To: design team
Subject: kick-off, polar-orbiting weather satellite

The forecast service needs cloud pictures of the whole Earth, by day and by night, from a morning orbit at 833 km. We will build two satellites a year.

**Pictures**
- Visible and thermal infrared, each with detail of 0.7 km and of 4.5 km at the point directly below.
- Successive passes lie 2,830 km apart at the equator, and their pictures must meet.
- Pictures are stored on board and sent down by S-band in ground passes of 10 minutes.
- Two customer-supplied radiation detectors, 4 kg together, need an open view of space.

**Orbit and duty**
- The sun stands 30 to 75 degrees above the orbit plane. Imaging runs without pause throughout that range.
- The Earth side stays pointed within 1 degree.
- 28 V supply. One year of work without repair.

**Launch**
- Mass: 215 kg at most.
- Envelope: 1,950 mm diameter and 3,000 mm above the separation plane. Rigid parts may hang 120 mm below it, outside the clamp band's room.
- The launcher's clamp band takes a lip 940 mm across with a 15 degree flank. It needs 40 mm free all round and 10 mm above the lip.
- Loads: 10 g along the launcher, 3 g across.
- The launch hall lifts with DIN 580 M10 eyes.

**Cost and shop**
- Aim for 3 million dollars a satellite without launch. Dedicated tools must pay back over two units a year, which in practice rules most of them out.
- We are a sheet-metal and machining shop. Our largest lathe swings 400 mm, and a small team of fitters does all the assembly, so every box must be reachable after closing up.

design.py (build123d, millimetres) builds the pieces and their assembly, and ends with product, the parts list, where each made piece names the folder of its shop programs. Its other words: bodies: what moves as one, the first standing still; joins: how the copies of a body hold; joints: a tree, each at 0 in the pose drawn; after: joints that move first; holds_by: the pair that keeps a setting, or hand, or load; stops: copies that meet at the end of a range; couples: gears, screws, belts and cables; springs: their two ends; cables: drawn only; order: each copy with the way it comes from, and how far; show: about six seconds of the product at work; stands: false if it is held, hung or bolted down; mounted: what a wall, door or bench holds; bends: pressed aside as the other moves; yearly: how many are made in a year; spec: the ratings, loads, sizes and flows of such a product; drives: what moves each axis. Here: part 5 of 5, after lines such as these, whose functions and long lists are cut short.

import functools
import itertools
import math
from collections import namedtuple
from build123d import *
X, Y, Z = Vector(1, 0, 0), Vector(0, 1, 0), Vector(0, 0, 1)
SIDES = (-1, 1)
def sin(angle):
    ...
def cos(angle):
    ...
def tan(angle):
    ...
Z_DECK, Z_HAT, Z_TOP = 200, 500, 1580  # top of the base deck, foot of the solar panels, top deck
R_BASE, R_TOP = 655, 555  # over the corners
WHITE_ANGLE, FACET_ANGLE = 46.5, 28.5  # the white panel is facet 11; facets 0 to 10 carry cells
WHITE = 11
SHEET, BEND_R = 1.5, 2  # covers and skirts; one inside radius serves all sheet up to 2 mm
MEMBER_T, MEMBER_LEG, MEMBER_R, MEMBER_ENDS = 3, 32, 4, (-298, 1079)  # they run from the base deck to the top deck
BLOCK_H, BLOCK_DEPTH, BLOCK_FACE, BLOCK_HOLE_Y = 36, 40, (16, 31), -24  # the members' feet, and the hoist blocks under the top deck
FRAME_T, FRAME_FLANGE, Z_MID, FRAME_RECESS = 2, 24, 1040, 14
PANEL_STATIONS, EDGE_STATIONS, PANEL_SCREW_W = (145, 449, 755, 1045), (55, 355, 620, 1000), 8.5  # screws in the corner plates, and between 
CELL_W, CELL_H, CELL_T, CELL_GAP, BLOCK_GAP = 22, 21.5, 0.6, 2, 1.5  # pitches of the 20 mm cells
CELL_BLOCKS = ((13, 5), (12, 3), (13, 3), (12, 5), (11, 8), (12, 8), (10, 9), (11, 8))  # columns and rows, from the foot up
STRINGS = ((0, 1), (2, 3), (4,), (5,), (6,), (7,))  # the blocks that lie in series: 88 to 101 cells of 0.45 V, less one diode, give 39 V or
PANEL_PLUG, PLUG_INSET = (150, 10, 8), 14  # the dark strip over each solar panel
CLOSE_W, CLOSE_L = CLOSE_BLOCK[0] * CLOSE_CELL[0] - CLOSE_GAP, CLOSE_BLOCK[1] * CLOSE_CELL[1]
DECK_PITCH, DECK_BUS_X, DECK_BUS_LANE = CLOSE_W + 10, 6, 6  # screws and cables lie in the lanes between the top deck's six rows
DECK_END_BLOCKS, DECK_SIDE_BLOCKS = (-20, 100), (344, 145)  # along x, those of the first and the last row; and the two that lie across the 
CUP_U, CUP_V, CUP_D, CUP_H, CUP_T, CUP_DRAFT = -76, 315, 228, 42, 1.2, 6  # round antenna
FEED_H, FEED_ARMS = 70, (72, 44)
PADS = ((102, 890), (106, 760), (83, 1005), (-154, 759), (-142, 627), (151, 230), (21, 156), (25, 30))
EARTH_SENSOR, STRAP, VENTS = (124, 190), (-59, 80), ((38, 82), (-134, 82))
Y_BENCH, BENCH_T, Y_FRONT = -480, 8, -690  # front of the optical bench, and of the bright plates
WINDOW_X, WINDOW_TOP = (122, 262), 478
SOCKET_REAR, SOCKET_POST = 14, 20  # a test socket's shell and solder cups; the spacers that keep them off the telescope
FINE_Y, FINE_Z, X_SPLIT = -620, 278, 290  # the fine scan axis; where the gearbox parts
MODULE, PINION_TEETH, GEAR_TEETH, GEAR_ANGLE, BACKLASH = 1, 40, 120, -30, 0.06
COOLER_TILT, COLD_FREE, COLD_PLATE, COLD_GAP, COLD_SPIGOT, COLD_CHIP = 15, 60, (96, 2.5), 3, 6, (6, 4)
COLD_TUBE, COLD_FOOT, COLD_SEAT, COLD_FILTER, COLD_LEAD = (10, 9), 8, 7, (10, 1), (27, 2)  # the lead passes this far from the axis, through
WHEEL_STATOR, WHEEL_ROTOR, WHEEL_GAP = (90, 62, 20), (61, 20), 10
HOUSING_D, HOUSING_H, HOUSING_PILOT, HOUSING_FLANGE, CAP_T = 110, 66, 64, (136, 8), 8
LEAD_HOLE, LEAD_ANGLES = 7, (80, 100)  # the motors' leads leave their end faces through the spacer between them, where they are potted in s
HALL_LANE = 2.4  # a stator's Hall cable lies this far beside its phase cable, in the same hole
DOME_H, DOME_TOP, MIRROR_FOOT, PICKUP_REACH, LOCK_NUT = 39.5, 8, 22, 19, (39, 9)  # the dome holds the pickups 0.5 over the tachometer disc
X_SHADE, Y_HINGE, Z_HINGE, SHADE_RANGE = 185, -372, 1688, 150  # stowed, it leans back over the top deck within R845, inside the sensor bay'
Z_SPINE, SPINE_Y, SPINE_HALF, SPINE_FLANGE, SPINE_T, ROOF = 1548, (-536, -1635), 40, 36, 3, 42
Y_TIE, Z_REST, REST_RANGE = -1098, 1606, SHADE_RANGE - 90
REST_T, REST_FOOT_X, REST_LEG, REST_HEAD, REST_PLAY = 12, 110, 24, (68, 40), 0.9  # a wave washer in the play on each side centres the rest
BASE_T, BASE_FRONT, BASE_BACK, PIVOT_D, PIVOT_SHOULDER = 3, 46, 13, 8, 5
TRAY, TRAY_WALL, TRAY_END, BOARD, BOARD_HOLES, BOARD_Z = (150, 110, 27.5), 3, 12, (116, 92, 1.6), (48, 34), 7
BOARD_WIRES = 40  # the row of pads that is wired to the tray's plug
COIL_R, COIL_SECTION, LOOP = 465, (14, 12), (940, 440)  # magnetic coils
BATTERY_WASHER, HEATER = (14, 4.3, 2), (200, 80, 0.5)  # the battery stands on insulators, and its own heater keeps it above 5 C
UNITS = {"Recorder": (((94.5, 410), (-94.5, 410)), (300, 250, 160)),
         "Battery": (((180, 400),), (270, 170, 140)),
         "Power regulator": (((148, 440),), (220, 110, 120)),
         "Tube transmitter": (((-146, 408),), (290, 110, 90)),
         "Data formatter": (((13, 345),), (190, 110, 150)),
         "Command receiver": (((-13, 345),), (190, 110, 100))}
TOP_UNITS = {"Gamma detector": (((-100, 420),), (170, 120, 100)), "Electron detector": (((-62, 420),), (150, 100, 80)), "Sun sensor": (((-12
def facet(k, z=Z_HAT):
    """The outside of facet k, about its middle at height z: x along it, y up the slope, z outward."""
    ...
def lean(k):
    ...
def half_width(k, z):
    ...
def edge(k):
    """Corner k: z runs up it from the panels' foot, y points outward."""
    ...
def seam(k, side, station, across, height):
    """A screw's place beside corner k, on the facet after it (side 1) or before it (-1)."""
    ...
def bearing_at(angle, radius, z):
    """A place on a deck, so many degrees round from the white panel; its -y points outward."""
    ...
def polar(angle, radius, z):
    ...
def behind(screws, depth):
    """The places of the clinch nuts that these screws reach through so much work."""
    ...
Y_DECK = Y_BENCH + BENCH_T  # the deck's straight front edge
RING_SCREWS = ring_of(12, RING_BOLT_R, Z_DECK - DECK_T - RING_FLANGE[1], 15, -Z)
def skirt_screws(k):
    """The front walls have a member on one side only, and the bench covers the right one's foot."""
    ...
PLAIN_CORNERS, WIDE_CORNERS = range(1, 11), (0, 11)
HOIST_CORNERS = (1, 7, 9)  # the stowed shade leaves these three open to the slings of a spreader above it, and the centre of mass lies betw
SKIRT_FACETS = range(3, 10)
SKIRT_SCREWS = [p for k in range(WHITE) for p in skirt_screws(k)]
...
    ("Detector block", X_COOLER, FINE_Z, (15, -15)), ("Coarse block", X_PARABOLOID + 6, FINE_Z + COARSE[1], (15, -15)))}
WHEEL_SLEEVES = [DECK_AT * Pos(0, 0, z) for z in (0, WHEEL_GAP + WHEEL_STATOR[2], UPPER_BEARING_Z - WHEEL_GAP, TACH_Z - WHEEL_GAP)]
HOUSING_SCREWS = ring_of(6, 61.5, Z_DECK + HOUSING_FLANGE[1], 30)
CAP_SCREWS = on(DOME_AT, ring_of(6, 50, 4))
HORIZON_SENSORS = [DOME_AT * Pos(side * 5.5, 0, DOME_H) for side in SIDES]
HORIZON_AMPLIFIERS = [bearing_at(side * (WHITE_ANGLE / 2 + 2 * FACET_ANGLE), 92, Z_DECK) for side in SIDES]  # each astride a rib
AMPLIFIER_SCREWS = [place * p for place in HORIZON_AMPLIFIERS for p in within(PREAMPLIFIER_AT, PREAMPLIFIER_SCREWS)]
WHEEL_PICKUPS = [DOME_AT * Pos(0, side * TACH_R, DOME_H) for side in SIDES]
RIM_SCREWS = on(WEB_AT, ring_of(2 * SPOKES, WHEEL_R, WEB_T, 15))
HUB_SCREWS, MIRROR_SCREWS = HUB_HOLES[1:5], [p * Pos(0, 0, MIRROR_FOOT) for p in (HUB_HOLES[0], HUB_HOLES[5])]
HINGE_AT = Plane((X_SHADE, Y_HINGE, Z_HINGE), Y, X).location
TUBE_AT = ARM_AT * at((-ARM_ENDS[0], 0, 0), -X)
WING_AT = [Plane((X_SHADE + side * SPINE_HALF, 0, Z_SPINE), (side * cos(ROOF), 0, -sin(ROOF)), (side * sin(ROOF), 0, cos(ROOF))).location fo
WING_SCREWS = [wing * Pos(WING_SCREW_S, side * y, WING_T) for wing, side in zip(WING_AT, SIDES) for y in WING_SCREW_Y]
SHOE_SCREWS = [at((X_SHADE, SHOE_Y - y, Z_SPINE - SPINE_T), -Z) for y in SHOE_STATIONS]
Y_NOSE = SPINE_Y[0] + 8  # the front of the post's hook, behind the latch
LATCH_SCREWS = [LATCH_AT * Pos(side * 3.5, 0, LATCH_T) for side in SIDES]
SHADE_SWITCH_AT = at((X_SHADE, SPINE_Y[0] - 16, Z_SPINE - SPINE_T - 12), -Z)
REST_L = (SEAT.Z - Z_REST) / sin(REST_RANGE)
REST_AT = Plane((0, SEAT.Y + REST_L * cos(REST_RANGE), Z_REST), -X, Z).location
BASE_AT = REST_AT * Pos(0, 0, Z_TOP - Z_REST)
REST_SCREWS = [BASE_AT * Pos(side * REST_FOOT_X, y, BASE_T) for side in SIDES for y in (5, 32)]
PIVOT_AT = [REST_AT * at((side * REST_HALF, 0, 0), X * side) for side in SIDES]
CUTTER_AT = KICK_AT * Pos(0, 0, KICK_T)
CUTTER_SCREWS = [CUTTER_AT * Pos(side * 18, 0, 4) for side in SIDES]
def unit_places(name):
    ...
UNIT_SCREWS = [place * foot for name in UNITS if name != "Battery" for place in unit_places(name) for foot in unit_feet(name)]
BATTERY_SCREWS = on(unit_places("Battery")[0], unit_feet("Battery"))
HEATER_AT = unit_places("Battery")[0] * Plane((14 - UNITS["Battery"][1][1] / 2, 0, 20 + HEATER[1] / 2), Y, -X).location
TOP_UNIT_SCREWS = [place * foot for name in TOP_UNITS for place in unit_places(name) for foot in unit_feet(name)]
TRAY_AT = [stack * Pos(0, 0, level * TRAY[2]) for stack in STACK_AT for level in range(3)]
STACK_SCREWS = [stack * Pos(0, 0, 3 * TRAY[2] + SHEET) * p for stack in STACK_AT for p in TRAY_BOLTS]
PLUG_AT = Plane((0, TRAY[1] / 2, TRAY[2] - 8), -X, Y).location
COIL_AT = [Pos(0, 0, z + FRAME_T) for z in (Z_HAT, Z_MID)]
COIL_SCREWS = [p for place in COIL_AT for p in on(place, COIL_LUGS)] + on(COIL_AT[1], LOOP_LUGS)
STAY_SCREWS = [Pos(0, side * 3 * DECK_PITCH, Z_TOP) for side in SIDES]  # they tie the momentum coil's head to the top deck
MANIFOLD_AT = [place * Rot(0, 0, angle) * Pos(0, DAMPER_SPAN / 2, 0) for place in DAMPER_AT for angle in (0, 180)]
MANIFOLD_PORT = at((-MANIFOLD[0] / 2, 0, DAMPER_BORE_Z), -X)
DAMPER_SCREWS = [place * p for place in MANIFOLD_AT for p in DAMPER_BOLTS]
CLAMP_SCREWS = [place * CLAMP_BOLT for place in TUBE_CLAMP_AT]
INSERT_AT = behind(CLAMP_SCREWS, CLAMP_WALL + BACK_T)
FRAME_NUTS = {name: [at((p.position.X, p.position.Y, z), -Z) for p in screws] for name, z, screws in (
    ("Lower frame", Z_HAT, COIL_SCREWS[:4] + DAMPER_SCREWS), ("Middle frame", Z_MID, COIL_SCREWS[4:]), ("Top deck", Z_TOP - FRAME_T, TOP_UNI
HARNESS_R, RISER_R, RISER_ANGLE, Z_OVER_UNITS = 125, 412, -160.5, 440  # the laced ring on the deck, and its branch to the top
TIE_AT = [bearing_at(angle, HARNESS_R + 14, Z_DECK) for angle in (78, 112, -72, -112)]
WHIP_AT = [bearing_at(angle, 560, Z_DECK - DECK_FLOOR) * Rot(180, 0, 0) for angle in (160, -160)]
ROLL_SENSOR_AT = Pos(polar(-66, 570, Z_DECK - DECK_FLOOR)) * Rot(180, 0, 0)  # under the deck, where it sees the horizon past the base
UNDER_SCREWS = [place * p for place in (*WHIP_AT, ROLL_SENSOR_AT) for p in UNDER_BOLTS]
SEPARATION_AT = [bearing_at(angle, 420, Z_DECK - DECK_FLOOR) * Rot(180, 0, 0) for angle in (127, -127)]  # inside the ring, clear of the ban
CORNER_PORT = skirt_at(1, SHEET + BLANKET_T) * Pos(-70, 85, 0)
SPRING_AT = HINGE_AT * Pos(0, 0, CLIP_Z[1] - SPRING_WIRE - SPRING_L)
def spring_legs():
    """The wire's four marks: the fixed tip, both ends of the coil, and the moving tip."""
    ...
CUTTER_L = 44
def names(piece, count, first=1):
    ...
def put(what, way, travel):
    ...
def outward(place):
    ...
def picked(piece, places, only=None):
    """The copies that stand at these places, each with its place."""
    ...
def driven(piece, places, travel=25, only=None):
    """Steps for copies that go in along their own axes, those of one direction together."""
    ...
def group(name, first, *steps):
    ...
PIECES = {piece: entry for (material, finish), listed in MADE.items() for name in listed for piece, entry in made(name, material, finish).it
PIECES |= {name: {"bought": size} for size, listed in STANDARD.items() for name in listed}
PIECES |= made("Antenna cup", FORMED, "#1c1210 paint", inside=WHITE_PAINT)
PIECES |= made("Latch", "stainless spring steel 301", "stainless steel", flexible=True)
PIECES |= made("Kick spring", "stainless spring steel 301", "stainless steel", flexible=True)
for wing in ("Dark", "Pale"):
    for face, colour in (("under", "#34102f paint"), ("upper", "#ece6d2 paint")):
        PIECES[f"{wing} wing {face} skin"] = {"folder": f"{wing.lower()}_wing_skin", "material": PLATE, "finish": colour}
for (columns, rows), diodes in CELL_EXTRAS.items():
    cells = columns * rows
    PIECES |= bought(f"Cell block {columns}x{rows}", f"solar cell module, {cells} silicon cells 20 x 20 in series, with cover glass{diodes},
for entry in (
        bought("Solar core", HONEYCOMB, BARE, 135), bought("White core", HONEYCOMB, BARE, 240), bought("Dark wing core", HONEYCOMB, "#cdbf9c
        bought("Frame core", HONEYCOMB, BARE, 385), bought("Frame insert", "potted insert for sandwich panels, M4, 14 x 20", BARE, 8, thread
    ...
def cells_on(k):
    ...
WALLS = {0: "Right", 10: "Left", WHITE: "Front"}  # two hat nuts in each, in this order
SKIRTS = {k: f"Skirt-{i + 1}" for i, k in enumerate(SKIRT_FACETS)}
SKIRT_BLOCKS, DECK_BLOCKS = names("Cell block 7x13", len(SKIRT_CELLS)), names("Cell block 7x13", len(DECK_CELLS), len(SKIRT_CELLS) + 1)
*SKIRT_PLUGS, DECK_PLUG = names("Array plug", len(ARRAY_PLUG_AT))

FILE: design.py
SPACEWARD = outward(COOLER_AT)
MEMBERS = ["Front member-1", *names("Corner member", 10), "Front member-2"]
CORNER_PLATES = [names("Front plate", 4), *(names("Corner plate", 4, 4 * i + 1) for i in range(10)), names("Front plate", 4, 5)]
BOARDS = [*names("Wheel drive board", 2), "Scanner drive board-1", "Load shed board-1", "Coil switch board-1", "Video board-1"]
NUTS_IN_BEAMS = (names("Beam nut", 7), names("Beam nut", 7, 8))
DOWELS_IN = {unit: names("Bench dowel", 2, 2 * i + 1) for i, unit in enumerate(BENCH_DOWELS)}
WHITE_OUT = facet(WHITE).z_dir
UP_ARM = -outward(TUBE_AT)
FIRST_CORNERS, LATER_CORNERS = (0, 1, 10, 11), range(2, 10)  # the frames are slid in from behind, on to the pins of the first members


def bearing(kind, number):
    return [f"{kind} bearing outer-{number}", f"{kind} bearing inner-{number}"]


def member_steps(k):
    """Pins and hoist block go in aside; then the member is stood against its foot."""
    hoist = [put(f"Hoist block-{HOIST_CORNERS.index(k) + 1}", -edge(k).y_dir, 20), *driven("Hoist screw", HOIST_SCREWS, 15, block_screws(k, Z_HOIST))] if k in HOIST_CORNERS else []
    return [group(f"member {k}", MEMBERS[k], *driven("Member pin", MEMBER_PINS, 15, member_pins(k)), *hoist), put(f"@member {k}", edge(k).y_dir, 50), *driven("Foot screw", FOOT_SCREWS, 15, block_screws(k, Z_DECK))]


def frame_steps(corners, levels):
    return driven("Frame screw", FRAME_SCREWS, 12, [p for level in levels for p in frame_screws(level, corners)])


def frame_nuts(frame):
    nuts = behind(frame_screws(list(FRAME_NUTS).index(frame)), MEMBER_T + FRAME_T)
    return [put(names(f"{frame} nut", len(FRAME_NUTS[frame])), -Z, 10), *driven("Flange nut", FLANGE_NUTS, 8, nuts)]


def skirt_steps(k, skirt, way, travel):
    return [put(skirt, way, travel), *driven("Skirt screw", SKIRT_SCREWS, 12, skirt_screws(k))]


def rear_skirt_steps(i, k):
    out = facet(k).z_dir
    return [group(f"skirt {k}", SKIRTS[k], put([*SKIRT_BLOCKS[2 * i:2 * i + 2], f"Skirt grommet-{i + 1}"], out, 10), put(SKIRT_PLUGS[i], -out, 10)), *skirt_steps(k, f"@skirt {k}", out, 30)]


def damper_steps(i):
    """It is welded, filled and sealed aside."""
    manifolds = picked("Damper manifold", MANIFOLD_AT)[2 * i:2 * i + 2]
    chamber, plug = (outward(place * MANIFOLD_PORT) for _, place in manifolds)
    return [group(f"damper {i + 1}", f"Damper cross tube-{i + 1}", *(put(name, place.y_axis.direction, 15) for name, place in manifolds), put(f"Damper tube-{i + 1}", Z, 20),
                  put(f"Expansion chamber-{i + 1}", chamber, 15), {"put": [f"Damper liquid-{i + 1}"], "in_place": "poured"}, put(f"Fill plug-{i + 1}", plug, 15),
                  {"put": names("Tube clamp", 2, 2 * i + 1), "in_place": "opened"}),
            put(f"@damper {i + 1}", Z, 60)]


def target_steps(i, tray_side):
    return [put(f"Reference target-{i + 1}", tray_side, 10), put(f"Target thermistor-{i + 1}", tray_side, 10), put(names("Target screw", 2, 2 * i + 1), -tray_side, 10)]


def panel_steps(k, panel):
    """The panel hangs on its pins while its own screws go in."""
    return [put(panel, facet(k).z_dir, 30), *driven("Edge screw", EDGE_SCREWS, 12, edge_screws(k))]


def wing_group(wing, side):
    up = outward(WING_AT[side > 0])
    return group(f"{wing} wing", f"{wing} wing under skin-1", put([f"{wing} wing core-1"], up, 20), put(f"Root bar-{1 + (side > 0)}", up, 20), put(f"{wing} wing upper skin-1", up, 10))


ORDER = [
    {"put": ["Base deck-1"]}, put(["Inner deck blanket-1", "Outer deck blanket-1"], -Z, 10), put("Separation ring-1", -Z, 40), *driven("Ring screw", RING_SCREWS, 30),
    put([*names("Whip antenna", 2), "Roll sensor-1"], -Z, 35), *driven("Under deck screw", UNDER_SCREWS), *driven("Separation switch", SEPARATION_AT),
    group("wheel drive", "Wheel housing-1", put(bearing("Wheel", 1), -Z, 20), put("Wheel shaft-1", -Z, 130),
          put("Wheel sleeve-1", Z, 110), put("Wheel rotor-1", Z, 100), put("Wheel stator-1", Z, 100), put("Wheel sleeve-2", Z, 80), put("Stator spacer-1", Z, 80), put("Wheel rotor-2", Z, 70), put("Wheel stator-2", Z, 70),
          put("Wheel shim-1", Z, 50), put("Wheel sleeve-3", Z, 50), put("Wheel cap-1", Z, 50), put(bearing("Wheel", 2), Z, 40), put("Wheel sleeve-4", Z, 30), put("Tachometer disc-1", Z, 20), put("Lock nut-1", Z, 20),
          put("Sensor dome-1", Z, 40), *driven("Cap screw", CAP_SCREWS, 45), *driven("Horizon sensor", HORIZON_SENSORS), *driven("Wheel pickup", WHEEL_PICKUPS, 40)),
    put("@wheel drive", Z, 70), *driven("Wheel housing screw", HOUSING_SCREWS), put(names("Horizon preamplifier", 2), Z, 20), *driven("Amplifier screw", AMPLIFIER_SCREWS),
    group("wheel", "Wheel rim-1", put("Wheel web-1", Z, 30), *driven("Rim screw", RIM_SCREWS)),
    put("@wheel", -Z, 90), *driven("Hub screw", HUB_SCREWS, 40), put("Horizon mirror-1", -Z, 30), *driven("Mirror screw", MIRROR_SCREWS, 60),
    put(names("Member foot", len(PLAIN_CORNERS)), Z, 20), *driven("Foot bolt", FOOT_BOLTS, 55), put([*names("Rim segment", 8), "Rim end-1"], Z, 50), *driven("Segment screw", SEGMENT_SCREWS),
    *member_steps(1), *member_steps(10),

    group("scanner", "Scanner case-1", put(names("Case dowel", 2), X, 15), put(DOWELS_IN["Scanner case"], Y, 15), put("Scan stator-1", X, 30), put(bearing("Scan", 1), -X, 15), put(bearing("Scan", 3), -X, 15),
          put("Fine shaft-1", -X, 100), put("Coarse shaft-1", -X, 160),
          put("Scan sleeve-1", X, 90), put("Scan rotor-1", X, 80), put("Pinion-1", X, 60), put("Set screw-1", -Y, 15), put("Long sleeve-1", X, 150), put("Gear-1", X, 130), put("Set screw-2", -Y, 15),
          put(names("Scan shim", 2), X, 110), put(names("Scan sleeve", 2, 2), X, 110), put("Scanner cover-1", X, 130), *driven("Case screw", CASE_SCREWS, 50), put(bearing("Scan", 2), X, 30), put(bearing("Scan", 4), X, 100),
          put(names("Index sleeve", 2), X, 90), put(names("Index disc", 2), X, 90), put(names("Shaft nut", 2), X, 90), put(names("Line pickup", 2), Z, 20), *driven("Pickup screw", PICKUP_SCREWS),
          put("Fine mirror-1", -X, 40), put("Set screw-3", -Y, 15), put("Coarse mirror-1", X, 30), put("Set screw-4", -Y, 15)),
    group("spider", "Spider-1", put("Focus shim-1", -X, 10), put("Secondary mirror-1", -X, 20), *driven("Spider screw", SPIDER_SCREWS, 15, SPIDER_SCREWS[3:])),
    group("telescope", "Telescope bracket-1", put(DOWELS_IN["Telescope bracket"], Y, 15), put("Primary mirror-1", X, 20), *driven("Primary screw", PRIMARY_SCREWS, 35), put("Telescope barrel-1", X, 30),
          *driven("Barrel screw", BARREL_SCREWS, 30), *driven("Spider dowel", SPIDER_DOWELS), put("@spider", X, 30), *driven("Spider screw", SPIDER_SCREWS, 15, SPIDER_SCREWS[:3]), put("Relay tube-1", -X, 20)),
    group("cold plate", "Cold plate-1", put("Infrared detector-1", -SPACEWARD, 10)),
    group("first stage", "Inner cone-1", put("Cooler hub-1", SPACEWARD, 220), put("Clamp ring-2", -SPACEWARD, 60), *driven("Cone screw", CONE_SCREWS, 15, CONE_SCREWS[6:]), put("Cold filter-1", -SPACEWARD, 10),
          put("Cooler ring-1", -SPACEWARD, 50), put("Cold tube-1", SPACEWARD, 210), put("@cold plate", SPACEWARD, 160), put("Cooler radiator-1", SPACEWARD, 10)),
    group("cooler", "Detector block-1", put(DOWELS_IN["Detector block"], Y, 15), put("Dichroic cube-1", -X, 40), put("Detector tube-1", -X, 15), put("Visible detector-1", -X, 15),
          put("Cooler base-1", SPACEWARD, 10), *driven("Cooler screw", COOLER_SCREWS), put("Outer cone-1", SPACEWARD, 20), put("Clamp ring-1", SPACEWARD, 200), *driven("Cone screw", CONE_SCREWS, 200, CONE_SCREWS[:6]),
          put("@first stage", SPACEWARD, 200)),
    group("coarse telescope", "Coarse block-1", put(DOWELS_IN["Coarse block"], Y, 15), put(["Paraboloid dowel-1", "Diamond pin-1"], -X, 15), put("Coarse paraboloid-1", -X, 50), *driven("Paraboloid screw", PARABOLOID_SCREWS),
          put("Detector shim-1", -Y, 10), put("Coarse detector-1", -Y, 15)),
    group("radiometer", "Optical bench-1", put(names("Bench grommet", len(BENCH_PORTS)), -Y, 15), *(put(f"@{unit}", -Y, 30) for unit in ("scanner", "cooler", "telescope", "coarse telescope")),
          *driven("Mounting screw", BENCH_BACK_SCREWS), put(["Gain sensor-1", "Infrared preamplifier-1"], -Y, 20), *driven("Preamplifier screw", PREAMPLIFIER_SCREWS)),
    put("@radiometer", -Y, 40), *driven("Bench screw", BENCH_SCREWS),
    group("shelf", "Shelf-1", put(names("Lip nut", len(LIP_NUTS))[1::2], Y, 8), *target_steps(1, -Z)),
    group("floor", "Bay floor-1", put(names("Lip nut", len(LIP_NUTS))[::2], Y, 8), put("Purge nut-1", Z, 8), *target_steps(0, Z)),
    group("left plate", "Left bright plate-1", put(names("Plate nut", 4, 3), Y, 8)), group("hood", "Arched hood-1", put("Hood blanket-1", X, 90)),
    put("@hood", -Y, 210), *driven("Hood screw", HOOD_SCREWS), put("@shelf", -Y, 120), put("@floor", -Y, 40), *driven("Shelf screw", SHELF_SCREWS + FLOOR_SCREWS, 15), put("Purge cap-1", -Z, 15),
    put("@left plate", -Y, 220), put("Right bright plate-1", -Y, 220), *driven("Plate screw", LEFT_SCREWS + RIGHT_SCREWS), put("Baffle-1", -Y, 30), put(names("Baffle fin", 2), -Y, 30), *driven("Fin screw", FIN_SCREWS),
    put("Silver housing-1", -Y, 290), put("Silver lid-1", Z, 30), *driven("Housing screw", SILVER_SCREWS[:2] + LID_SCREWS), put(names("Plate screw", 2, 9), -Y, 25), put(names("Socket post", 2), -Y, 10),

    group("battery", "Battery-1", put("Battery heater-1", outward(HEATER_AT), 10)), put(names("Battery washer", 4), Z, 10), put("@battery", Z, 200), *driven("Battery screw", BATTERY_SCREWS),
    put([f"{name}-{i + 1}" for name, (places, _) in UNITS.items() if name != "Battery" for i in range(len(places))], Z, 200), *driven("Unit screw", UNIT_SCREWS),
    *(step for i, (tray, back) in enumerate((tray, outward(tray * PLUG_AT)) for tray in TRAY_AT) for step in (
        group(f"tray {i + 1}", f"Electronics tray-{i + 1}", put(BOARDS[i], Z, 30), put(names("Board screw", 4, 4 * i + 1), Z, 30), put(f"Tray plug-{i + 1}", back, 15), put(names("Jack post", 2, 2 * i + 1), back, 15)),
        put(f"@tray {i + 1}", Z, 60), put(f"Harness plug-{i + 1}", back, 15), put(names("Plug screw", 2, 2 * i + 1), back, 35))),
    put(names("Stack lid", 2), Z, 20), *driven("Stack screw", STACK_SCREWS, 100), put(names("Harness tie", len(TIE_AT)), Z, 50),

    *(group(f"{side} wall", f"{side} wall-1", put(names("Hat nut", 2, 2 * i + 1), -Z, 10), put(f"{side} blanket-1", facet(k).z_dir, 10)) for i, (k, side) in enumerate(WALLS.items())),
    *skirt_steps(0, "@Right wall", facet(0).y_dir, 310), *skirt_steps(10, "@Left wall", facet(10).y_dir, 310),
    group("lower frame", "Lower frame-1", *frame_nuts("Lower frame"), put("Harness guide-1", -Z, 10), put("@Front wall", -Z, 20), *driven("Hat screw", HAT_SCREWS, only=HAT_SCREWS[4:])),
    put("@lower frame", (0, 0.5, 1), 225), *driven("Hat screw", HAT_SCREWS, only=HAT_SCREWS[:4]), *driven("Bench head screw", BENCH_HEAD_SCREWS),
    *member_steps(0), *member_steps(11), *frame_steps(FIRST_CORNERS, [0]), put("Attitude coil-1", Z, 40), *driven("Coil screw", COIL_SCREWS, only=COIL_SCREWS[:4]),
    *damper_steps(0), *damper_steps(1), *driven("Damper screw", DAMPER_SCREWS, 65),
    group("middle frame", "Middle frame-1", *frame_nuts("Middle frame"), put("Frame core-1", -Z, 20), put(names("Frame insert", len(INSERT_AT)), -Z, 25), put("Frame skin-1", -Z, 10), put("Harness guide-2", -Z, 10),
          put("Attitude coil-2", Z, 30), put("Momentum coil-1", Z, 30), *driven("Coil screw", COIL_SCREWS, only=COIL_SCREWS[4:])),
    put("@middle frame", (0, 1, 0.1), 300), *frame_steps(FIRST_CORNERS, [1]), *driven("Clamp screw", CLAMP_SCREWS),
    *(group(f"beam {i + 1}", f"Deck beam-{i + 1}", put(nuts, -Z, 10)) for i, nuts in enumerate(NUTS_IN_BEAMS)),
    group("rest", "Launch rest-1", put(names("Rest cone", 2), -Y, 20), put("Kick spring-1", Z, 10), put("Tie cutter-1", Z, 20), *driven("Cutter screw", CUTTER_SCREWS)),
    group("top deck", "Top deck-1", *frame_nuts("Top deck"), put("@beam 1", -Z, 50), put("@beam 2", -Z, 50), *driven("Beam screw", BEAM_SCREWS), put("Rest base-1", Z, 20), *driven("Rest screw", REST_SCREWS),
          put([*names("Panel plug", WHITE), DECK_PLUG, *DECK_BLOCKS], Z, 20), put("@rest", Z, 30), put(names("Pivot washer", 2), Z, 25), *driven("Pivot screw", PIVOT_AT),
          put("Grommet-1", Z, 20), put([f"{name}-1" for name in TOP_UNITS], Z, 30), *driven("Detector screw", TOP_UNIT_SCREWS)),
    {"put": ["@top deck"], "path": [[0, 12, 1], [0, 0, 60]]}, *frame_steps(FIRST_CORNERS, [2]), *driven("Stay screw", STAY_SCREWS),
    *(step for k in LATER_CORNERS for step in (*member_steps(k), *frame_steps([k], range(3)))), put(names("Hoist boss", len(HOIST_AT)), Z, 65),

    group("bay skirt", "Bay skirt-1", put("Corner blanket-1", facet(1).z_dir, 10), put(["Blanket hem-1", "Blanket grommet-1"], facet(1).z_dir, 10)),
    {"put": ["@bay skirt"], "path": [list(facet(1).z_dir * 12), [0, 0, 310]]}, *driven("Skirt screw", SKIRT_SCREWS, 12, skirt_screws(1)),
    group("amber cover", "Amber cover-1", put("Amber blanket-1", X, 100)), {"put": ["@amber cover"], "path": [[0, 0, 35], [100, 0, 0]]}, *driven("Amber screw", AMBER_SCREWS),
    group("umbilical skirt", "Umbilical skirt-1", *driven("Plate nut", PLATE_NUTS[:2], 8)), *skirt_steps(2, "@umbilical skirt", facet(2).z_dir, 30),
    *driven("Test socket", SOCKET_AT), *driven("Socket screw", SOCKET_SCREWS, 30), *(step for i, k in enumerate(SKIRT_FACETS) for step in rear_skirt_steps(i, k)),

    group("feed", "Feed post-1", put(names("Feed cross", 2), WHITE_OUT, 10), put("Feed collar-1", -WHITE_OUT, 20)),
    group("white panel", "White panel-1", put(names("Cup nut", 3), -WHITE_OUT, 10), put("White core-1", -WHITE_OUT, 20), put("White back skin-1", -WHITE_OUT, 10), put("Antenna cup-1", WHITE_OUT, 20), *driven("Cup screw", CUP_SCREWS, 50),
          put("@feed", WHITE_OUT, 60), put(["Feed nut-1", *names("Sensor plug", len(WHITE_PORTS))], -WHITE_OUT, 20),
          put([*names("Thermistor pad", len(PADS)), "Earth sensor-1", "Bonding strip-1", *names("Panel grommet", len(WHITE_PORTS))], WHITE_OUT, 20)),
    *panel_steps(WHITE, "@white panel"),
    *(step for k in range(WHITE) for step in (
        group(f"solar panel {k + 1}", f"Solar panel-{k + 1}", put(f"Solar core-{k + 1}", -facet(k).z_dir, 20), put(f"Solar back skin-{k + 1}", -facet(k).z_dir, 10), put(cells_on(k), facet(k).z_dir, 10)),
        *panel_steps(k, f"@solar panel {k + 1}"))),
    *(step for k in range(12) for step in (put(CORNER_PLATES[k], edge(k).y_dir, 15), *driven("Panel screw", PANEL_SCREWS, 12, PANEL_SCREWS[8 * k:8 * k + 8]))),
    put(names("Pillar", 3), -Z, 30), put("Red cover-1", -Z, 130), *driven("Cover screw", RED_SCREWS),

    group("post", "Hinge post-1", put("Post pin-1", -X, 30), put("Shade switch-1", -Z, 20), put("Latch-1", -Y, 40), *driven("Latch screw", LATCH_SCREWS, 12)),
    put("@post", Z, 70), *driven("Post screw", POST_SCREWS),
    wing_group("Dark", -1), wing_group("Pale", 1),
    group("fork", "Fork-1", *({"put": [f"Hinge bush-{i + 1}"], "path": [[-9 * side, 0, 0], [0, 0, 40]]} for i, side in enumerate(SIDES))),
    group("arm", "Shade arm-1", put("Arm collar-1", UP_ARM, 270), put("@fork", UP_ARM, 40), put("Fork pin-1", -X, 45), put("Arm shoe-1", -UP_ARM, 40), put("Shoe pin-1", X, 40)),
    group("tie", "Tie tensioner-1", put("Tie end-1", Z, 50)),

    group("shade", "Spine-1", put("@tie", -Z, 30), put("@arm", Z, 30), *driven("Shoe screw", SHOE_SCREWS), put("@Dark wing", outward(WING_AT[0]), 30), put("@Pale wing", outward(WING_AT[1]), 30),
          *driven("Wing screw", WING_SCREWS)),
    put("@shade", -Y, 220), put("Hinge pin-1", -X, 100), put("Pin set screw-1", Z, 15), put(["Hinge damper case-1", "Hinge damper rotor-1"], -X, 65), put("Pin clip-2", -Y, 20), put("Shade spring-1", -X, 50), put("Pin clip-1", -Y, 20),
]

JOINS = [
    *([f"Solar core-{k + 1}", other, "glue"] for k in range(WHITE) for other in (f"Solar panel-{k + 1}", f"Solar back skin-{k + 1}")),
    *([block, f"Solar panel-{k + 1}", "glue"] for k in range(WHITE) for block in cells_on(k)),  # silicone
    *([name, skirt, "glue"] for i, skirt in enumerate(SKIRTS.values()) for name in (*SKIRT_BLOCKS[2 * i:2 * i + 2], SKIRT_PLUGS[i])), *([name, "Top deck-1", "glue"] for name in (*DECK_BLOCKS, DECK_PLUG)),
    *([name, "Frame core-1", "glue"] for name in ("Middle frame-1", "Frame skin-1", *names("Frame insert", len(INSERT_AT)))),
    *([f"Target thermistor-{i}", f"Reference target-{i}", "glue"] for i in (1, 2)), ["Battery heater-1", "Battery-1", "glue"],
    *([name, "White panel-1", "glue"] for name in (*names("Thermistor pad", len(PADS)), "Earth sensor-1", "Bonding strip-1", "White core-1")), ["White back skin-1", "White core-1", "glue"],
    *([name, "White back skin-1", "glue"] for name in names("Sensor plug", len(WHITE_PORTS))), *([f"Panel plug-{k + 1}", "Rest base-1" if k == REAR else "Top deck-1", "glue"] for k in range(WHITE)),
    *([inner, f"{wing} wing {face} skin-1", "glue"] for i, wing in enumerate(("Dark", "Pale")) for inner in (f"{wing} wing core-1", f"Root bar-{i + 1}") for face in ("under", "upper")),
    *([f"{side} blanket-1", f"{side} wall-1", "glue"] for side in WALLS.values()), ["Corner blanket-1", "Bay skirt-1", "glue"], ["Amber blanket-1", "Amber cover-1", "glue"], ["Hood blanket-1", "Arched hood-1", "glue"],  # tape
    *([f"{side} deck blanket-1", "Base deck-1", "glue"] for side in ("Inner", "Outer")), ["Blanket hem-1", "Corner blanket-1", "glue"],  # tape
    *([name, f"{side} wall-1", "press"] for i, side in enumerate(WALLS.values()) for name in names("Hat nut", 2, 2 * i + 1)), *([name, "White panel-1", "press"] for name in names("Cup nut", 3)),
    *([name, MEMBERS[k], "press"] for k in range(12) for name, _ in picked("Member pin", MEMBER_PINS, member_pins(k))),
    *([name, f"{frame}-1", "press"] for frame, nuts in FRAME_NUTS.items() for name in names(f"{frame} nut", len(nuts))),
    *([name, f"{list(FRAME_NUTS)[i % 6 // 2]}-1", "press"] for i, name in enumerate(names("Flange nut", len(FLANGE_NUTS)))),
    *([name, f"Deck beam-{i + 1}", "press"] for i, nuts in enumerate(NUTS_IN_BEAMS) for name in nuts), ["Purge nut-1", "Bay floor-1", "press"],
    *([name, "Shelf-1" if i % 2 else "Bay floor-1", "press"] for i, name in enumerate(names("Lip nut", len(LIP_NUTS)))),
    *([name, "Umbilical skirt-1" if i < 2 else "Left bright plate-1", "press"] for i, name in enumerate(names("Plate nut", len(PLATE_NUTS)))),
    *([name, "Feed post-1", "solder"] for name in (*names("Feed cross", 2), "Feed collar-1")),
    *([f"Wheel {part}-{i}", host, "glue"] for part, host in (("stator", "Wheel housing-1"), ("rotor", "Wheel shaft-1")) for i in (1, 2)),
    ["Scan stator-1", "Scanner case-1", "glue"], ["Scan rotor-1", "Fine shaft-1", "glue"], *([name, "Scanner case-1", "press"] for name in names("Case dowel", 2)),
    *([name, f"{unit}-1", "press"] for unit, dowels in DOWELS_IN.items() for name in dowels),
    *([name, "Telescope barrel-1", "press"] for name in names("Spider dowel", 2)), *([name, "Coarse block-1", "press"] for name in ("Paraboloid dowel-1", "Diamond pin-1")),
    ["Relay tube-1", "Telescope bracket-1", "glue"], ["Dichroic cube-1", "Detector block-1", "glue"], ["Detector tube-1", "Detector block-1", "glue"],
    ["Cooler ring-1", "Cooler base-1", "glue"], *([name, "Cooler hub-1", "glue"] for name in ("Cooler ring-1", "Cold filter-1", "Cold tube-1")), ["Cooler radiator-1", "Inner cone-1", "glue"],  # epoxy, on masked seats
    ["Cold plate-1", "Cold tube-1", "glue"], ["Infrared detector-1", "Cold plate-1", "glue"], ["Tie end-1", "Tie tensioner-1", "crimp"],
    *([f"Damper {run}-{i // 2 + 1}", f"Damper manifold-{i + 1}", "weld"] for run in ("tube", "cross tube") for i in range(len(MANIFOLD_AT))),  # TIG
    ["Fork pin-1", "Fork-1", "press"], ["Hinge damper case-1", "Fork pin-1", "glue"], ["Post pin-1", "Hinge post-1", "press"], ["Shoe pin-1", "Arm shoe-1", "press"], *([name, "Fork-1", "glue"] for name in names("Hinge bush", 2)),
    *([name, "Shade arm-1", "glue"] for name in ("Fork-1", "Arm shoe-1", "Arm collar-1")), *([name, "Launch rest-1", "press"] for name in names("Rest cone", 2)),
    ["Grommet-1", "Top deck-1", "snap"], ["Blanket grommet-1", "Bay skirt-1", "snap"], *([name, "White back skin-1", "snap"] for name in names("Panel grommet", len(WHITE_PORTS))),
    *([name, "Optical bench-1", "snap"] for name in names("Bench grommet", len(BENCH_PORTS))), *([f"Skirt grommet-{i + 1}", skirt, "snap"] for i, skirt in enumerate(SKIRTS.values())),
    *([name, "Base deck-1", "glue"] for name in names("Harness tie", len(TIE_AT))), ["Harness guide-1", "Lower frame-1", "glue"], ["Harness guide-2", "Frame skin-1", "glue"],
]


# ================================================================ harness
JUMPERS, LOW_LEAD_V = (55, 355, 1000), 207  # the panels' bonding jumpers up the corners, and a lead up the white panel
BUS_D, BUS_LANES = 1.5, (3.5, 16)  # a panel's twin lead runs up its edge, and further in round the corner plates
POWER, SIGNAL, COAX, DARK = "#b8402a plastic", "#ece8dc plastic", "#b08a50 plastic", "#1a1216 plastic"


def cable(d, finish, corners, carried=0):
    """Straight runs between the corners, with bends of 3.3 diameters. The first few corners may be carried by the launch rest."""
    corners = [Vector(p) for p in corners]
    ways = [(b - a).normalized() for a, b in zip(corners, corners[1:])]
    through = [(0, corners[0], ways[0])]
    for i, (point, before, after) in enumerate(zip(corners[1:], ways, ways[1:]), 1):
        back = max(3.3 * d * tan(before.get_angle(after) / 2), d)
        through += [(i, point - before * back, before), (i, point + after * back, after)]
    through.append((len(ways), corners[-1], ways[-1]))
    return {"d": d, "finish": finish, "through": [["rest" if i < carried else "body", [round(v, 2) for v in point], [round(v, 4) for v in way]] for i, point, way in through]}


def run(place, *points):
    return [(place * Pos(*point)).position for point in points]


def slots(place):
    """The free places in a plug's back, each with its straight run."""
    return (run(place, (x, y, 0), (x, y, 22)) for x in (0, 5, -5, 10, -10, 15, -15, 20, -20) for y in (3, -3))


def unit_plug(name, copy=0):
    length, _, height = {**UNITS, **TOP_UNITS}[name][1]
    return slots(unit_places(name)[copy] * Plane((0, length / 2 + 20, height / 2 - 4), -X, Y).location)


LANES, RISER_LANES, GROMMET_LANES = itertools.count(), itertools.count(), itertools.count()


def laced(d, finish, start, end, carried=0):
    """From one end's run into the ring, round it the short way, and out along the other's."""
    lane = next(LANES)
    first, last = (math.degrees(math.atan2(Vector(way[-1]).X, -Vector(way[-1]).Y)) for way in (start, end))
    sweep = (last - first + 180) % 360 - 180
    sweep -= math.copysign(360, sweep) * (abs(sweep) < 20)
    count = math.ceil(abs(sweep) / 28)
    return cable(d, finish, [*start, *(polar(first + sweep * i / count, HARNESS_R + 4.5 * (lane % 8), Z_DECK + 3 + 4.2 * (lane // 8)) for i in range(count + 1)), *end[::-1]], carried)


def down_riser(z):
    lane = next(RISER_LANES)
    place, x, y = bearing_at(RISER_ANGLE, RISER_R, 0), 4.2 * (lane % 3 - 1), 4.2 * (lane // 3 - 1)
    return run(place, (x, y, z), (x, y, Z_DECK + 18 - y), (x, RISER_R - 225, Z_DECK + 18 - y))


def through_top(*way):
    lane = next(GROMMET_LANES)
    port = Vector(*TOP_PORT) + Vector(cos(40 * lane), sin(40 * lane)) * 7
    return [*way, port + Z * (Z_TOP + 22), port + Z * (Z_TOP - 70), *down_riser(Z_TOP - 70)]


def beside_cells(lane, *way):
    """Along the top deck between its blocks and its detectors, to the port."""
    x = DECK_BUS_X - CLOSE_L - 9 - 3.5 * lane
    return through_top(*way, (x, Vector(way[-1]).Y + 45, Z_TOP + 3), (x, 2 * DECK_PITCH + 10, Z_TOP + 3))


def from_coil(place):
    """From the inner side of an attitude coil."""
    z = place.position.Z + COIL_SECTION[1] / 2
    return [polar(RISER_ANGLE, COIL_R - COIL_SECTION[0] / 2, z), *down_riser(z)]


def from_white_panel(*way):
    """Goes on inside the white panel, down past the frames and over the units."""
    x, _, z = way[-1]
    return [*way, (x, -395, z), (x, -395, Z_OVER_UNITS), (x / 2, -195, Z_OVER_UNITS)]


def on_white(*points, height=3):
    return run(PANEL_AT[WHITE], *((u, v, height) for u, v in points))


def through_bench(port, shift, *way):
    x, z = BENCH_PORTS[port][0] + shift[0], BENCH_PORTS[port][1] + shift[1]
    return [*way, (x, Y_BENCH - 25, z), (x, Y_DECK + 25, z), polar(math.copysign(33, x), 225, Z_DECK + 30)]


def from_deck(place, shift=0):
    """From a whip, sensor or switch that comes up through the base deck."""
    inward = -Vector(place.position.X, place.position.Y).normalized()
    foot = Vector(place.position.X, place.position.Y, Z_DECK + 6) + inward * shift
    return [foot, foot + Z * (20 - shift), Z * (Z_DECK + 26 - shift) - inward * 220]


def panel_wiring(k):
    """Each string has its own lead to the twin lead, which ends in the plug over the panel."""
    beside = lambda v, lane: (half_width(k, Z_HAT + v * cos(lean(k))) - lane, v, BUS_D / 2)
    (near, far), heads, top = BUS_LANES, [BLOCK_FEET[string[-1] + 1] - 6 for string in STRINGS], (Z_TOP + PANEL_PLUG[2] / 2 - Z_HAT) / cos(lean(k))
    detours = [beside(station + along, lane) for station in PANEL_STATIONS[1:] for along, lane in ((-38, near), (-26, far), (26, far), (38, near))][:-2]
    margin = BLOCK_FEET[-1] + 2
    bus = run(PANEL_AT[k], beside(heads[0], near), *detours, beside(margin, far), (0, margin, BUS_D / 2), (0, top + BASE_T * (k == REAR), BUS_D / 2))
    cables = [cable(BUS_D, DARK, [*bus, *run(PANEL_PLUG_AT[k], (0, -PANEL_PLUG[1] / 2, PANEL_PLUG[2] / 2))])]
    for string, v in zip(STRINGS, heads):
        across = [(CELL_BLOCKS[string[-1]][0] * CELL_W / 2 - 8, v), (beside(v, near)[0], v)] if string != STRINGS[-1] else [(CELL_W / 2, v), (CELL_W / 2, top - 4), (0, top - 4)]
        cables.append(cable(1, DARK, run(PANEL_AT[k], *((*point, CELL_T + 0.5) for point in across))))
        cables += [cable(1, DARK, run(PANEL_AT[k], *((CELL_W / 4, BLOCK_FEET[block] + along, CELL_T + 0.5) for along in (-5, 4)))) for block in string[1:]]
    return cables


def close_wiring():
    """Each skirt's two blocks go through its grommet to its plug, and the plugs are chained; the top deck's blocks meet a twin lead that runs between them."""
    (half, depth, _), height, lying = (size / 2 for size in WHITE_PLUG), WHITE_PLUG[2] / 2, CELL_T + 0.5
    *plugs, deck_plug = ARRAY_PLUG_AT
    cables = [cable(1, DARK, run(port, (side * 0.6, side * 16, lying), (side * 0.6, 0, 3), (side * 0.6, 0, -SHEET - 5)) + run(plug, (side * 0.6, depth, 5))) for port, plug in zip(SKIRT_PORTS, plugs) for side in SIDES]
    cables += [cable(2, POWER, run(a, (half, 0, height), (half + 60, 0, height)) + run(b, (-half - 60, 0, height), (-half, 0, height))) for a, b in zip(plugs, plugs[1:])]
    on_deck = lambda *points, z=lying: [(x, y, Z_TOP + z) for x, y in points]
    first, last, x = -2 * DECK_PITCH, 2 * DECK_PITCH, deck_plug.position.X
    cables.append(cable(2, DARK, on_deck((DECK_BUS_X, first - 60), (DECK_BUS_X, last), (x, last), (x, deck_plug.position.Y - depth), z=CELL_T + 1)))
    cables += [cable(1, DARK, on_deck((DECK_BUS_X + math.copysign(12, x), y), (DECK_BUS_X, y))) for x, y in DECK_ROWS[1:-1]]
    cables.append(cable(1, DARK, on_deck((DECK_BUS_X - 12, last + 12), (DECK_BUS_X - 12, last))))
    cables += [cable(1, DARK, on_deck((DECK_SIDE_BLOCKS[0], side * 24), (DECK_SIDE_BLOCKS[0], side), (DECK_BUS_X, side))) for side in SIDES]
    return cables


def harness():
    regulator, formatter, receiver, transmitter = map(unit_plug, ("Power regulator", "Data formatter", "Command receiver", "Tube transmitter"))
    recorders = [unit_plug("Recorder", i) for i in range(2)]
    *wheel_drives, scanner, shed, coils, video = (slots(tray * PLUG_AT * Pos(0, 0, 30)) for tray in TRAY_AT)
    cables = [lead for k in range(WHITE) for lead in panel_wiring(k)] + close_wiring()
    for k, station in itertools.product(range(12), JUMPERS):
        left, right = (seam(k, side, station, PANEL_SCREW_W, 2.6).position for side in SIDES)
        cables.append(cable(2, DARK, [left, *run(edge(k).location, (0, 2.7 + (k in WIDE_CORNERS) / 5, station)), right]))
    # a lanyard keeps each arming plug by its socket
    cables.append(cable(2, DARK, run(SOCKET_AT[0], (0, 12, 18), (0, 42, 18), (0, 62, 1))))
    cables.append(cable(2, SIGNAL, run(SOCKET_AT[1], (0, -12, 18), (0, -45, 18), (-12, -75, -17), (18, -110, -17)) + run(LEFT_SCREWS[2], (0, 0, 2.6))))
    for tray, pin in itertools.product(TRAY_AT, range(-7, 8)):
        x, z = pin * 1.5, TRAY[2] - 8 + 2.5 * (-1) ** pin
        cables.append(cable(0.8, SIGNAL, run(tray, (pin * 5.08, BOARD_WIRES, BOARD_Z + BOARD[2]), (pin * 5.08, BOARD_WIRES, z), (x, BOARD_WIRES + 6, z), (x, TRAY[1] / 2 - 5, z))))

    # power: the plugs on each side are chained, and the rear one has a lead of its own
    half, depth, height = (size / 2 for size in PANEL_PLUG)
    round_boss = lambda k: [polar(WHITE_ANGLE / 2 + k * FACET_ANGLE, R_TOP + 2 * BLOCK_HOLE_Y, Z_TOP + height)] * (k in HOIST_CORNERS)
    cables += [cable(3, DARK, [*run(PANEL_PLUG_AT[k], (half, 0, height), (half + 8, 0, height)), *round_boss(k + 1), *run(PANEL_PLUG_AT[k + 1], (-half - 8, 0, height), (-half, 0, height))])
               for k in range(WHITE - 1) if k not in (REAR - 1, REAR)]
    over_lip = lambda x: run(BASE_AT, (x, BASE_FRONT - 14, 26), (x, BASE_FRONT + 12, 26), (x, BASE_FRONT + 40, 4))
    behind_cells = [(x, 3 * DECK_PITCH + 1, Z_TOP + 6) for x in (150, -100)]
    feeds = [run(PANEL_PLUG_AT[REAR - 1], (half, 0, height), (half + 14, 0, height)) + behind_cells, run(PANEL_PLUG_AT[REAR], (54, depth, height), (54, depth + 10, height)) + over_lip(54),
             run(PANEL_PLUG_AT[REAR + 1], (0, depth, height), (0, depth + 45, height)), run(ARRAY_PLUG_AT[-1], (0, WHITE_PLUG[1] / 2, height), (0, 24, height))]
    cables += [laced(3, POWER, through_top(*way), next(regulator)) for way in feeds]
    cables.append(laced(3, POWER, run(ARRAY_PLUG_AT[REAR - SKIRT_FACETS[0]], (0, 0, WHITE_PLUG[2]), (0, 0, 40), (0, -28, 400)), next(regulator)))
    cables.append(laced(2, POWER, run(HEATER_AT, (HEATER[0] / 2 - 15, 10, 6), (HEATER[0] / 2 - 15, 10, 18), (HEATER[0] / 2 + 80, 10, 18)), next(regulator)))
    cables += [laced(4, POWER, next(regulator), next(load)) for load in (unit_plug("Battery"), *wheel_drives, shed, coils, receiver)]
    cables += [laced(4, POWER, next(shed), next(load)) for load in (transmitter, formatter, scanner, video)]
    beside_recorder = run(bearing_at(UNITS["Recorder"][0][0][0], 0, SOCKET_AT[0].position.Z), (145, -585, 0), (145, -180, 0))
    umbilical = [[*run(SOCKET_AT[0], (0, y, -SOCKET_REAR), (0, y, -38)), *(p + Z * y for p in beside_recorder)] for y in (4, 0, -4)]
    cables.append(laced(3, POWER, umbilical[0], next(regulator)))

    # data and commands
    cables += [laced(4, SIGNAL, next(formatter), next(other)) for other in (*recorders, transmitter, scanner, video)]
    cables += [laced(3, SIGNAL, beside_cells(lane, *next(unit_plug(name))), next(formatter)) for lane, name in zip((2, 1, 3), TOP_UNITS)]
    cables += [laced(3, SIGNAL, next(receiver), next(other)) for other in (coils, shed, *wheel_drives, formatter, *recorders, transmitter)]
    cables += [laced(3, COAX, from_deck(place), next(receiver)) for place in (*WHIP_AT, ROLL_SENSOR_AT)]
    cables.append(laced(2.5, COAX, from_white_panel(*run(CUP_AT, (0, 0, CUP_T + FEED_H), (0, 0, -40))), next(transmitter)))
    cables.append(cable(0.6, COAX, run(FEED_AT, (0, 0, FEED_H), (0, 0, FEED_H + 5), (0, 5.3, FEED_H + 5), (0, 5.3, FEED_H + 1))))

    # momentum wheel
    for drive, angle, pickup, sensor, amplifier, side in zip(wheel_drives, LEAD_ANGLES, WHEEL_PICKUPS, HORIZON_SENSORS, HORIZON_AMPLIFIERS, SIDES):
        between_motors = WHEEL_SLEEVES[1] * Pos(0, 0, WHEEL_GAP / 2) * Rot(0, 0, angle)
        cables.append(laced(2.5, POWER, run(between_motors, (33, 0, side * 3.75), (85, 0, -side * 6)), next(drive)))
        cables.append(laced(2, SIGNAL, run(between_motors, *((x, side * HALL_LANE, side * z) for x, z in ((33, 4), (40, 0), (85, 0)))), next(drive)))
        cables.append(laced(2, SIGNAL, run(pickup, (0, 0, 16), (0, 0, 30), (0, side * 40, 30)), next(drive)))
        cables.append(cable(2, COAX, run(sensor, (0, 0, 30), (0, 0, 44)) + run(amplifier, (0, 0, HOUSING_H + CAP_T + DOME_H + 44), (0, 0, 18))))
        cables.append(laced(2, SIGNAL, run(amplifier, (20, 0, 11), (40, 0, 11)), next(drive)))

    # radiometer
    z = BENCH_PORTS[0][1]
    cables.append(laced(3, POWER, through_bench(0, (-2.5, 2), *run(FINE_AT, (0, 26, 1.5), (0, z + 2 - FINE_Z, 1.5))), next(scanner)))
    for place, shift in zip(PICKUP_AT, ((2.5, 2.5), (3, -1))):
        cables.append(laced(2, SIGNAL, through_bench(0, shift, *run(place, (0, 5, 7), (0, z + shift[1] - place.position.Z, 7))), next(scanner)))
    socket, turn_up = run(SOCKET_AT[1], (0, 0, -SOCKET_REAR), (0, 0, -SOCKET_POST - 4.2))
    cables.append(laced(2, SIGNAL, through_bench(0, (-1, -3), socket, turn_up, (socket.X, turn_up.Y, z + 12), (socket.X, Y_BENCH - 25, z + 12)), next(video)))
    cables.append(laced(2, COAX, through_bench(1, (-2, 2), *run(DETECTOR_TUBE_AT, (0, 0, DETECTOR_TUBE_L + 24), (0, 0, DETECTOR_TUBE_L + 40))), next(video)))
    chip, plate_top, lead = -COLD_CHIP[0] / 4, COLD_FREE + COLD_PLATE[1] + 2, -COLD_LEAD[0]
    cold = run(COOLER_AT, (chip, 0, COLD_FREE - COLD_SPIGOT + COLD_CHIP[1] / 2), (chip, 0, plate_top), (lead, 0, plate_top), (lead, 0, -2.5), (-70, 0, -2.5))  # constantan, potted in each hole that it passes
    cables.append(cable(0.6, COAX, cold + run(PREAMPLIFIER_AT, (0, 0, 50), (0, 0, 18))))
    for place, shift in zip(THERMISTOR_AT, ((-3.8, -1), (0, 4))):
        start, turn = run(place, (0, 5, 1.5), (0, Y_BENCH - 32 - place.position.Y, 1.5))
        aside = WINDOW_X[1] - 25
        cables.append(laced(1.2, SIGNAL, through_bench(0, shift, start, turn, (aside, turn.Y, turn.Z), (aside, turn.Y, z + shift[1]), (BENCH_PORTS[0][0] + shift[0], turn.Y, z + shift[1])), next(formatter)))
    cables.append(laced(2, COAX, through_bench(1, (2, -2), *run(PREAMPLIFIER_AT, (20, 0, 11), (40, 0, 11))), next(video)))
    (x, z), detector = BENCH_PORTS[2], (COARSE_DETECTOR_AT * Pos(0, 0, 12)).position + Z * 8
    outside = [detector, (detector.X, detector.Y, z), (x, Y_BENCH - 25, z), (x, CORNER_PORT.position.Y - 45, z)]
    cables.append(laced(3, COAX, [*outside, *run(CORNER_PORT, (0, 0, 16), (0, 0, -25)), polar(66.5, 500, Z_DECK + 30), polar(66.5, 220, Z_DECK + 30)], next(video)))
    cables.append(laced(2, COAX, [*run(GAIN_SENSOR_AT, (0, 0, -BENCH_T), (0, 0, -BENCH_T - 18)), polar(35, 470, Z_DECK + 30), polar(35, 225, Z_DECK + 30)], next(formatter)))

    # coils
    cables += [laced(2, POWER, from_coil(place), next(coils)) for place in COIL_AT]
    loop = (COIL_AT[1] * Pos(-COIL_SECTION[0] / 2, RISER_R - 20, 22)).position
    cables.append(laced(2, POWER, [loop, *down_riser(loop.Z)], next(coils)))

    # the firing line passes both separation switches and the arming plug; it leaves the launch rest along the pivot
    first, second = SEPARATION_AT
    cables += [laced(3, POWER, *ends) for ends in ((next(coils), from_deck(first, 2)), (from_deck(first, -2), from_deck(second, -2)), (from_deck(second, 2), umbilical[1]))]
    lying = REST_T / 2 + 1.5
    on_rest = run(CUTTER_AT, (0, 0, CUTTER_L), (0, 0, CUTTER_L + 16), (0, -45, CUTTER_L + 16)) + run(REST_AT, (45 - X_SHADE, REST_L - 110, lying), (REST_FOOT_X - 24, 65, lying), (60, 20, lying), (60, 0, 0))
    cables.append(laced(3, POWER, through_top(*on_rest, *run(REST_AT, (10, 0, 0)), *over_lip(46)), umbilical[2], len(on_rest)))

    # shade switch and the white panel's sensors
    over_edge = [(X_SHADE - 38, Y_NOSE + 4, Z_SPINE - 46), (X_SHADE - 38, Y_NOSE + 4, Z_TOP + 2), (X_SHADE - 60, -2 * DECK_PITCH, Z_TOP + 2), (DECK_BUS_X - CLOSE_L - 9, -2 * DECK_PITCH, Z_TOP + 2)]
    cables.append(laced(2, DARK, beside_cells(0, *run(SHADE_SWITCH_AT, (0, 0, 18), (0, 0, 32)), *over_edge), next(receiver)))
    edge_of = lambda pad, side: (PADS[pad][0] + 14 * side, PADS[pad][1] - 10)
    starts = ([(PADS[7][0] - 14, PADS[7][1]), edge_of(6, -1), (EARTH_SENSOR[0] - 13, LOW_LEAD_V - 6), (PADS[5][0] - 14, LOW_LEAD_V + 8)], [edge_of(pad, 1) for pad in (2, 0, 1)], [edge_of(pad, 1) for pad in (3, 4)])
    for (u, v), leads, plug in zip(WHITE_PORTS, starts, WHITE_PLUG_AT):
        plug_v = (PANEL_AT[WHITE].inverse() * plug).position.Y
        for i, start in enumerate(leads):
            lane = u + math.copysign(1.3, u - start[0]) * (i - 1.5)
            inside = on_white((lane, v), (lane, plug_v + math.copysign(WHITE_PLUG[1] / 2, v - plug_v)), height=-PANEL_T - 5)
            cables.append(cable(1.2, SIGNAL, on_white(start, (lane, start[1]), (lane, v)) + inside))
        cables.append(laced(2.5, SIGNAL, from_white_panel(*run(plug, (0, 0, WHITE_PLUG[2]), (0, 0, 30))), next(receiver)))
    return cables


# Supply: 92 strings of solar cells (39 V or more) and the 6 Ah battery, which charges at 33 V, meet in the regulator, whose peak-power trackers give the 28 V bus, 10 A, fused.
#   The orbit is a morning one, with the sun 30 to 75 degrees over its plane. Less eclipse, shadows and losses, the bus gets 79 to 95 W on the mean, and up to 150.
#   Imaging takes 62 W in all; the receiver orders playback, and switches the transmitter's 70 W on only over a ground station, for 10 minutes of the 101.
#   With the battery's losses that leaves 5 W or more to spare; the battery gives 1.6 Ah an orbit at most.
#   Essential bus, always on: both wheel drive boards (1.6 A), coil switch board (0.6 A), command receiver (0.2 A), battery heater (0.4 A, on its thermostat).
#   Payload bus, 5 A, through the load shed board, which is the stop circuit and stays off until the ground commands it on: transmitter, formatter (it feeds recorders and top detectors), scanner drive and video boards.
#   Each board makes its own 12 V or 5 V. Every cable here is a multicore with its return.
# Heat: the blankets, and the bright ring, wheel and underside of the rim, keep it in at the shaded end. In that orbit the base deck stays within 0 to 10 C, and is 6 K colder with the payload shed.
# Wheel motors (brushless, 1.4 A): a wheel drive board each, whose three-phase bridge feeds the stator by a three-core cable. A screened five-core cable takes 12 V to its Hall sensors and brings back their signals.
#   Each board has its own speed pickup, horizon sensor and preamplifier; the receiver trims the pitch and holds the spare one off.
# Scan motor (two phases of 0.4 A) and both line pickups: scanner drive board, through the bench's upper port.
# Four video channels: preamplifiers, video board, then the formatter, the recorders and the transmitter; coaxial line to the feed.
# Gain sensor and the targets' thermistors: formatter, which also times the video board's clamps from the line pickups.
# Coils (0.1 A each): coil switch board.
# Tie cutter (8 A for 10 ms, from the battery): the same board, on separate arm and fire commands. Both separation switches and the arming plug break its line, and short it while they are safe.
# Roll sensor, shade switch, the white panel's thermistors, albedo sensor and whips: command receiver.

product = {
    "name": "Weather satellite",
    "yearly": 2,

    "pieces": PIECES,
    "bodies": {
        "body": ["Base deck-1"],
        "wheel": ["Wheel shaft-1", *names("Wheel bearing inner", 2), *names("Wheel rotor", 2), *names("Wheel sleeve", 4), "Wheel shim-1", "Tachometer disc-1", "Lock nut-1", "Wheel web-1", "Wheel rim-1", *names("Rim screw", len(RIM_SCREWS)),
                  *names("Hub screw", 4), "Horizon mirror-1", *names("Mirror screw", 2)],
        "fine mirror": ["Fine shaft-1", *names("Scan bearing inner", 2), "Scan rotor-1", "Scan sleeve-1", "Scan sleeve-2", "Scan shim-1", "Index sleeve-1", "Pinion-1", "Set screw-1", "Set screw-3", "Index disc-1", "Shaft nut-1",
                        "Fine mirror-1"],
        "coarse mirror": ["Coarse shaft-1", *names("Scan bearing inner", 2, 3), "Long sleeve-1", "Scan sleeve-3", "Scan shim-2", "Gear-1", "Set screw-2", "Set screw-4", "Index sleeve-2", "Index disc-2", "Shaft nut-2",
                          "Coarse mirror-1"],
        "shade": ["Fork-1", *names("Hinge bush", 2), "Fork pin-1", "Hinge damper case-1", "Shade arm-1", "Arm collar-1", "Arm shoe-1", "Shoe pin-1", "Spine-1", "Tie tensioner-1", "Tie end-1", *names("Shoe screw", len(SHOE_SCREWS)),
                  *names("Root bar", 2), *names("Wing screw", len(WING_SCREWS)), *(f"{wing} wing {layer}-1" for wing in ("Dark", "Pale") for layer in ("under skin", "core", "upper skin"))],
        "rest": ["Launch rest-1", *names("Rest cone", 2), *names("Pivot screw", 2), *names("Pivot washer", 2), "Tie cutter-1", "Kick spring-1", *names("Cutter screw", 2)],
    },
    "joins": JOINS,
    "joints": [
        {"name": "momentum wheel", "type": "hinge", "on": "body", "moves": "wheel", "at": [0, 0, Z_DECK], "axis": [0, 0, 1]},
        {"name": "fine scan", "type": "hinge", "on": "body", "moves": "fine mirror", "at": FINE_AT.position, "axis": [1, 0, 0]},
        {"name": "coarse scan", "type": "hinge", "on": "body", "moves": "coarse mirror", "at": COARSE_AT.position, "axis": [1, 0, 0]},
        {"name": "launch rest", "type": "hinge", "on": "body", "moves": "rest", "at": REST_AT.position, "axis": [-1, 0, 0], "range": [0, REST_RANGE], "holds_by": "hand"},
        {"name": "shade hinge", "type": "hinge", "on": "body", "moves": "shade", "at": HINGE_AT.position, "axis": [-1, 0, 0], "range": [0, SHADE_RANGE], "after": {"launch rest": REST_RANGE}},
    ],
    "stops": [{"joint": "shade hinge", "at": 0, "between": ["Spine-1", "Hinge post-1"]}, {"joint": "shade hinge", "at": SHADE_RANGE, "between": ["Spine-1", "Launch rest-1"]},
              *({"joint": "launch rest", "at": angle, "between": ["Launch rest-1", "Rest base-1"]} for angle in (0, REST_RANGE))],
    "couples": [{"follows": "coarse scan", "drive": "fine scan", "ratio": -PINION_TEETH / GEAR_TEETH, "between": ["Gear-1", "Pinion-1"]}],
    "springs": [{"copy": "Shade spring-1", "from": ["body", (SPRING_AT * Pos(spring_legs()[0])).position], "to": ["shade", (SPRING_AT * Pos(spring_legs()[3])).position]}],  # sized for weightlessness
    "bends": [["Latch-1", "Spine-1"], ["Kick spring-1", "Spine-1"]],  # only the opening shade presses the latch aside; for stowing a finger does
    # The wheel's second motor is the spare and gives the same drive
    "drives": [{"joint": "momentum wheel", "by": ["Wheel stator-1", "Wheel rotor-1"], "rated": 0.3, "peak": 0.6, "speed": 150 * 6, "brake": False},
               {"joint": "fine scan", "by": ["Scan stator-1", "Scan rotor-1"], "rated": 0.1, "peak": 0.12, "speed": 320 * 6, "brake": False}],
    "cables": harness(),
    "order": ORDER,
    "show": [{"move": {"launch rest": REST_RANGE}, "seconds": 0.7}, {"move": {"shade hinge": SHADE_RANGE}, "seconds": 1.3}, {"move": {"shade hinge": 0, "momentum wheel": 360}, "seconds": 2},
             {"move": {"momentum wheel": 1035, "fine scan": 1440}, "seconds": 3, "steady": True}],
    "stands": False,
    "mounted": ["Separation ring-1"],  # clamped to the launcher or the shop's stand; in orbit nothing holds it
    "spec": {"grams": 193000, "volts": 28, "hot": {"Battery heater-1": 10}},
}
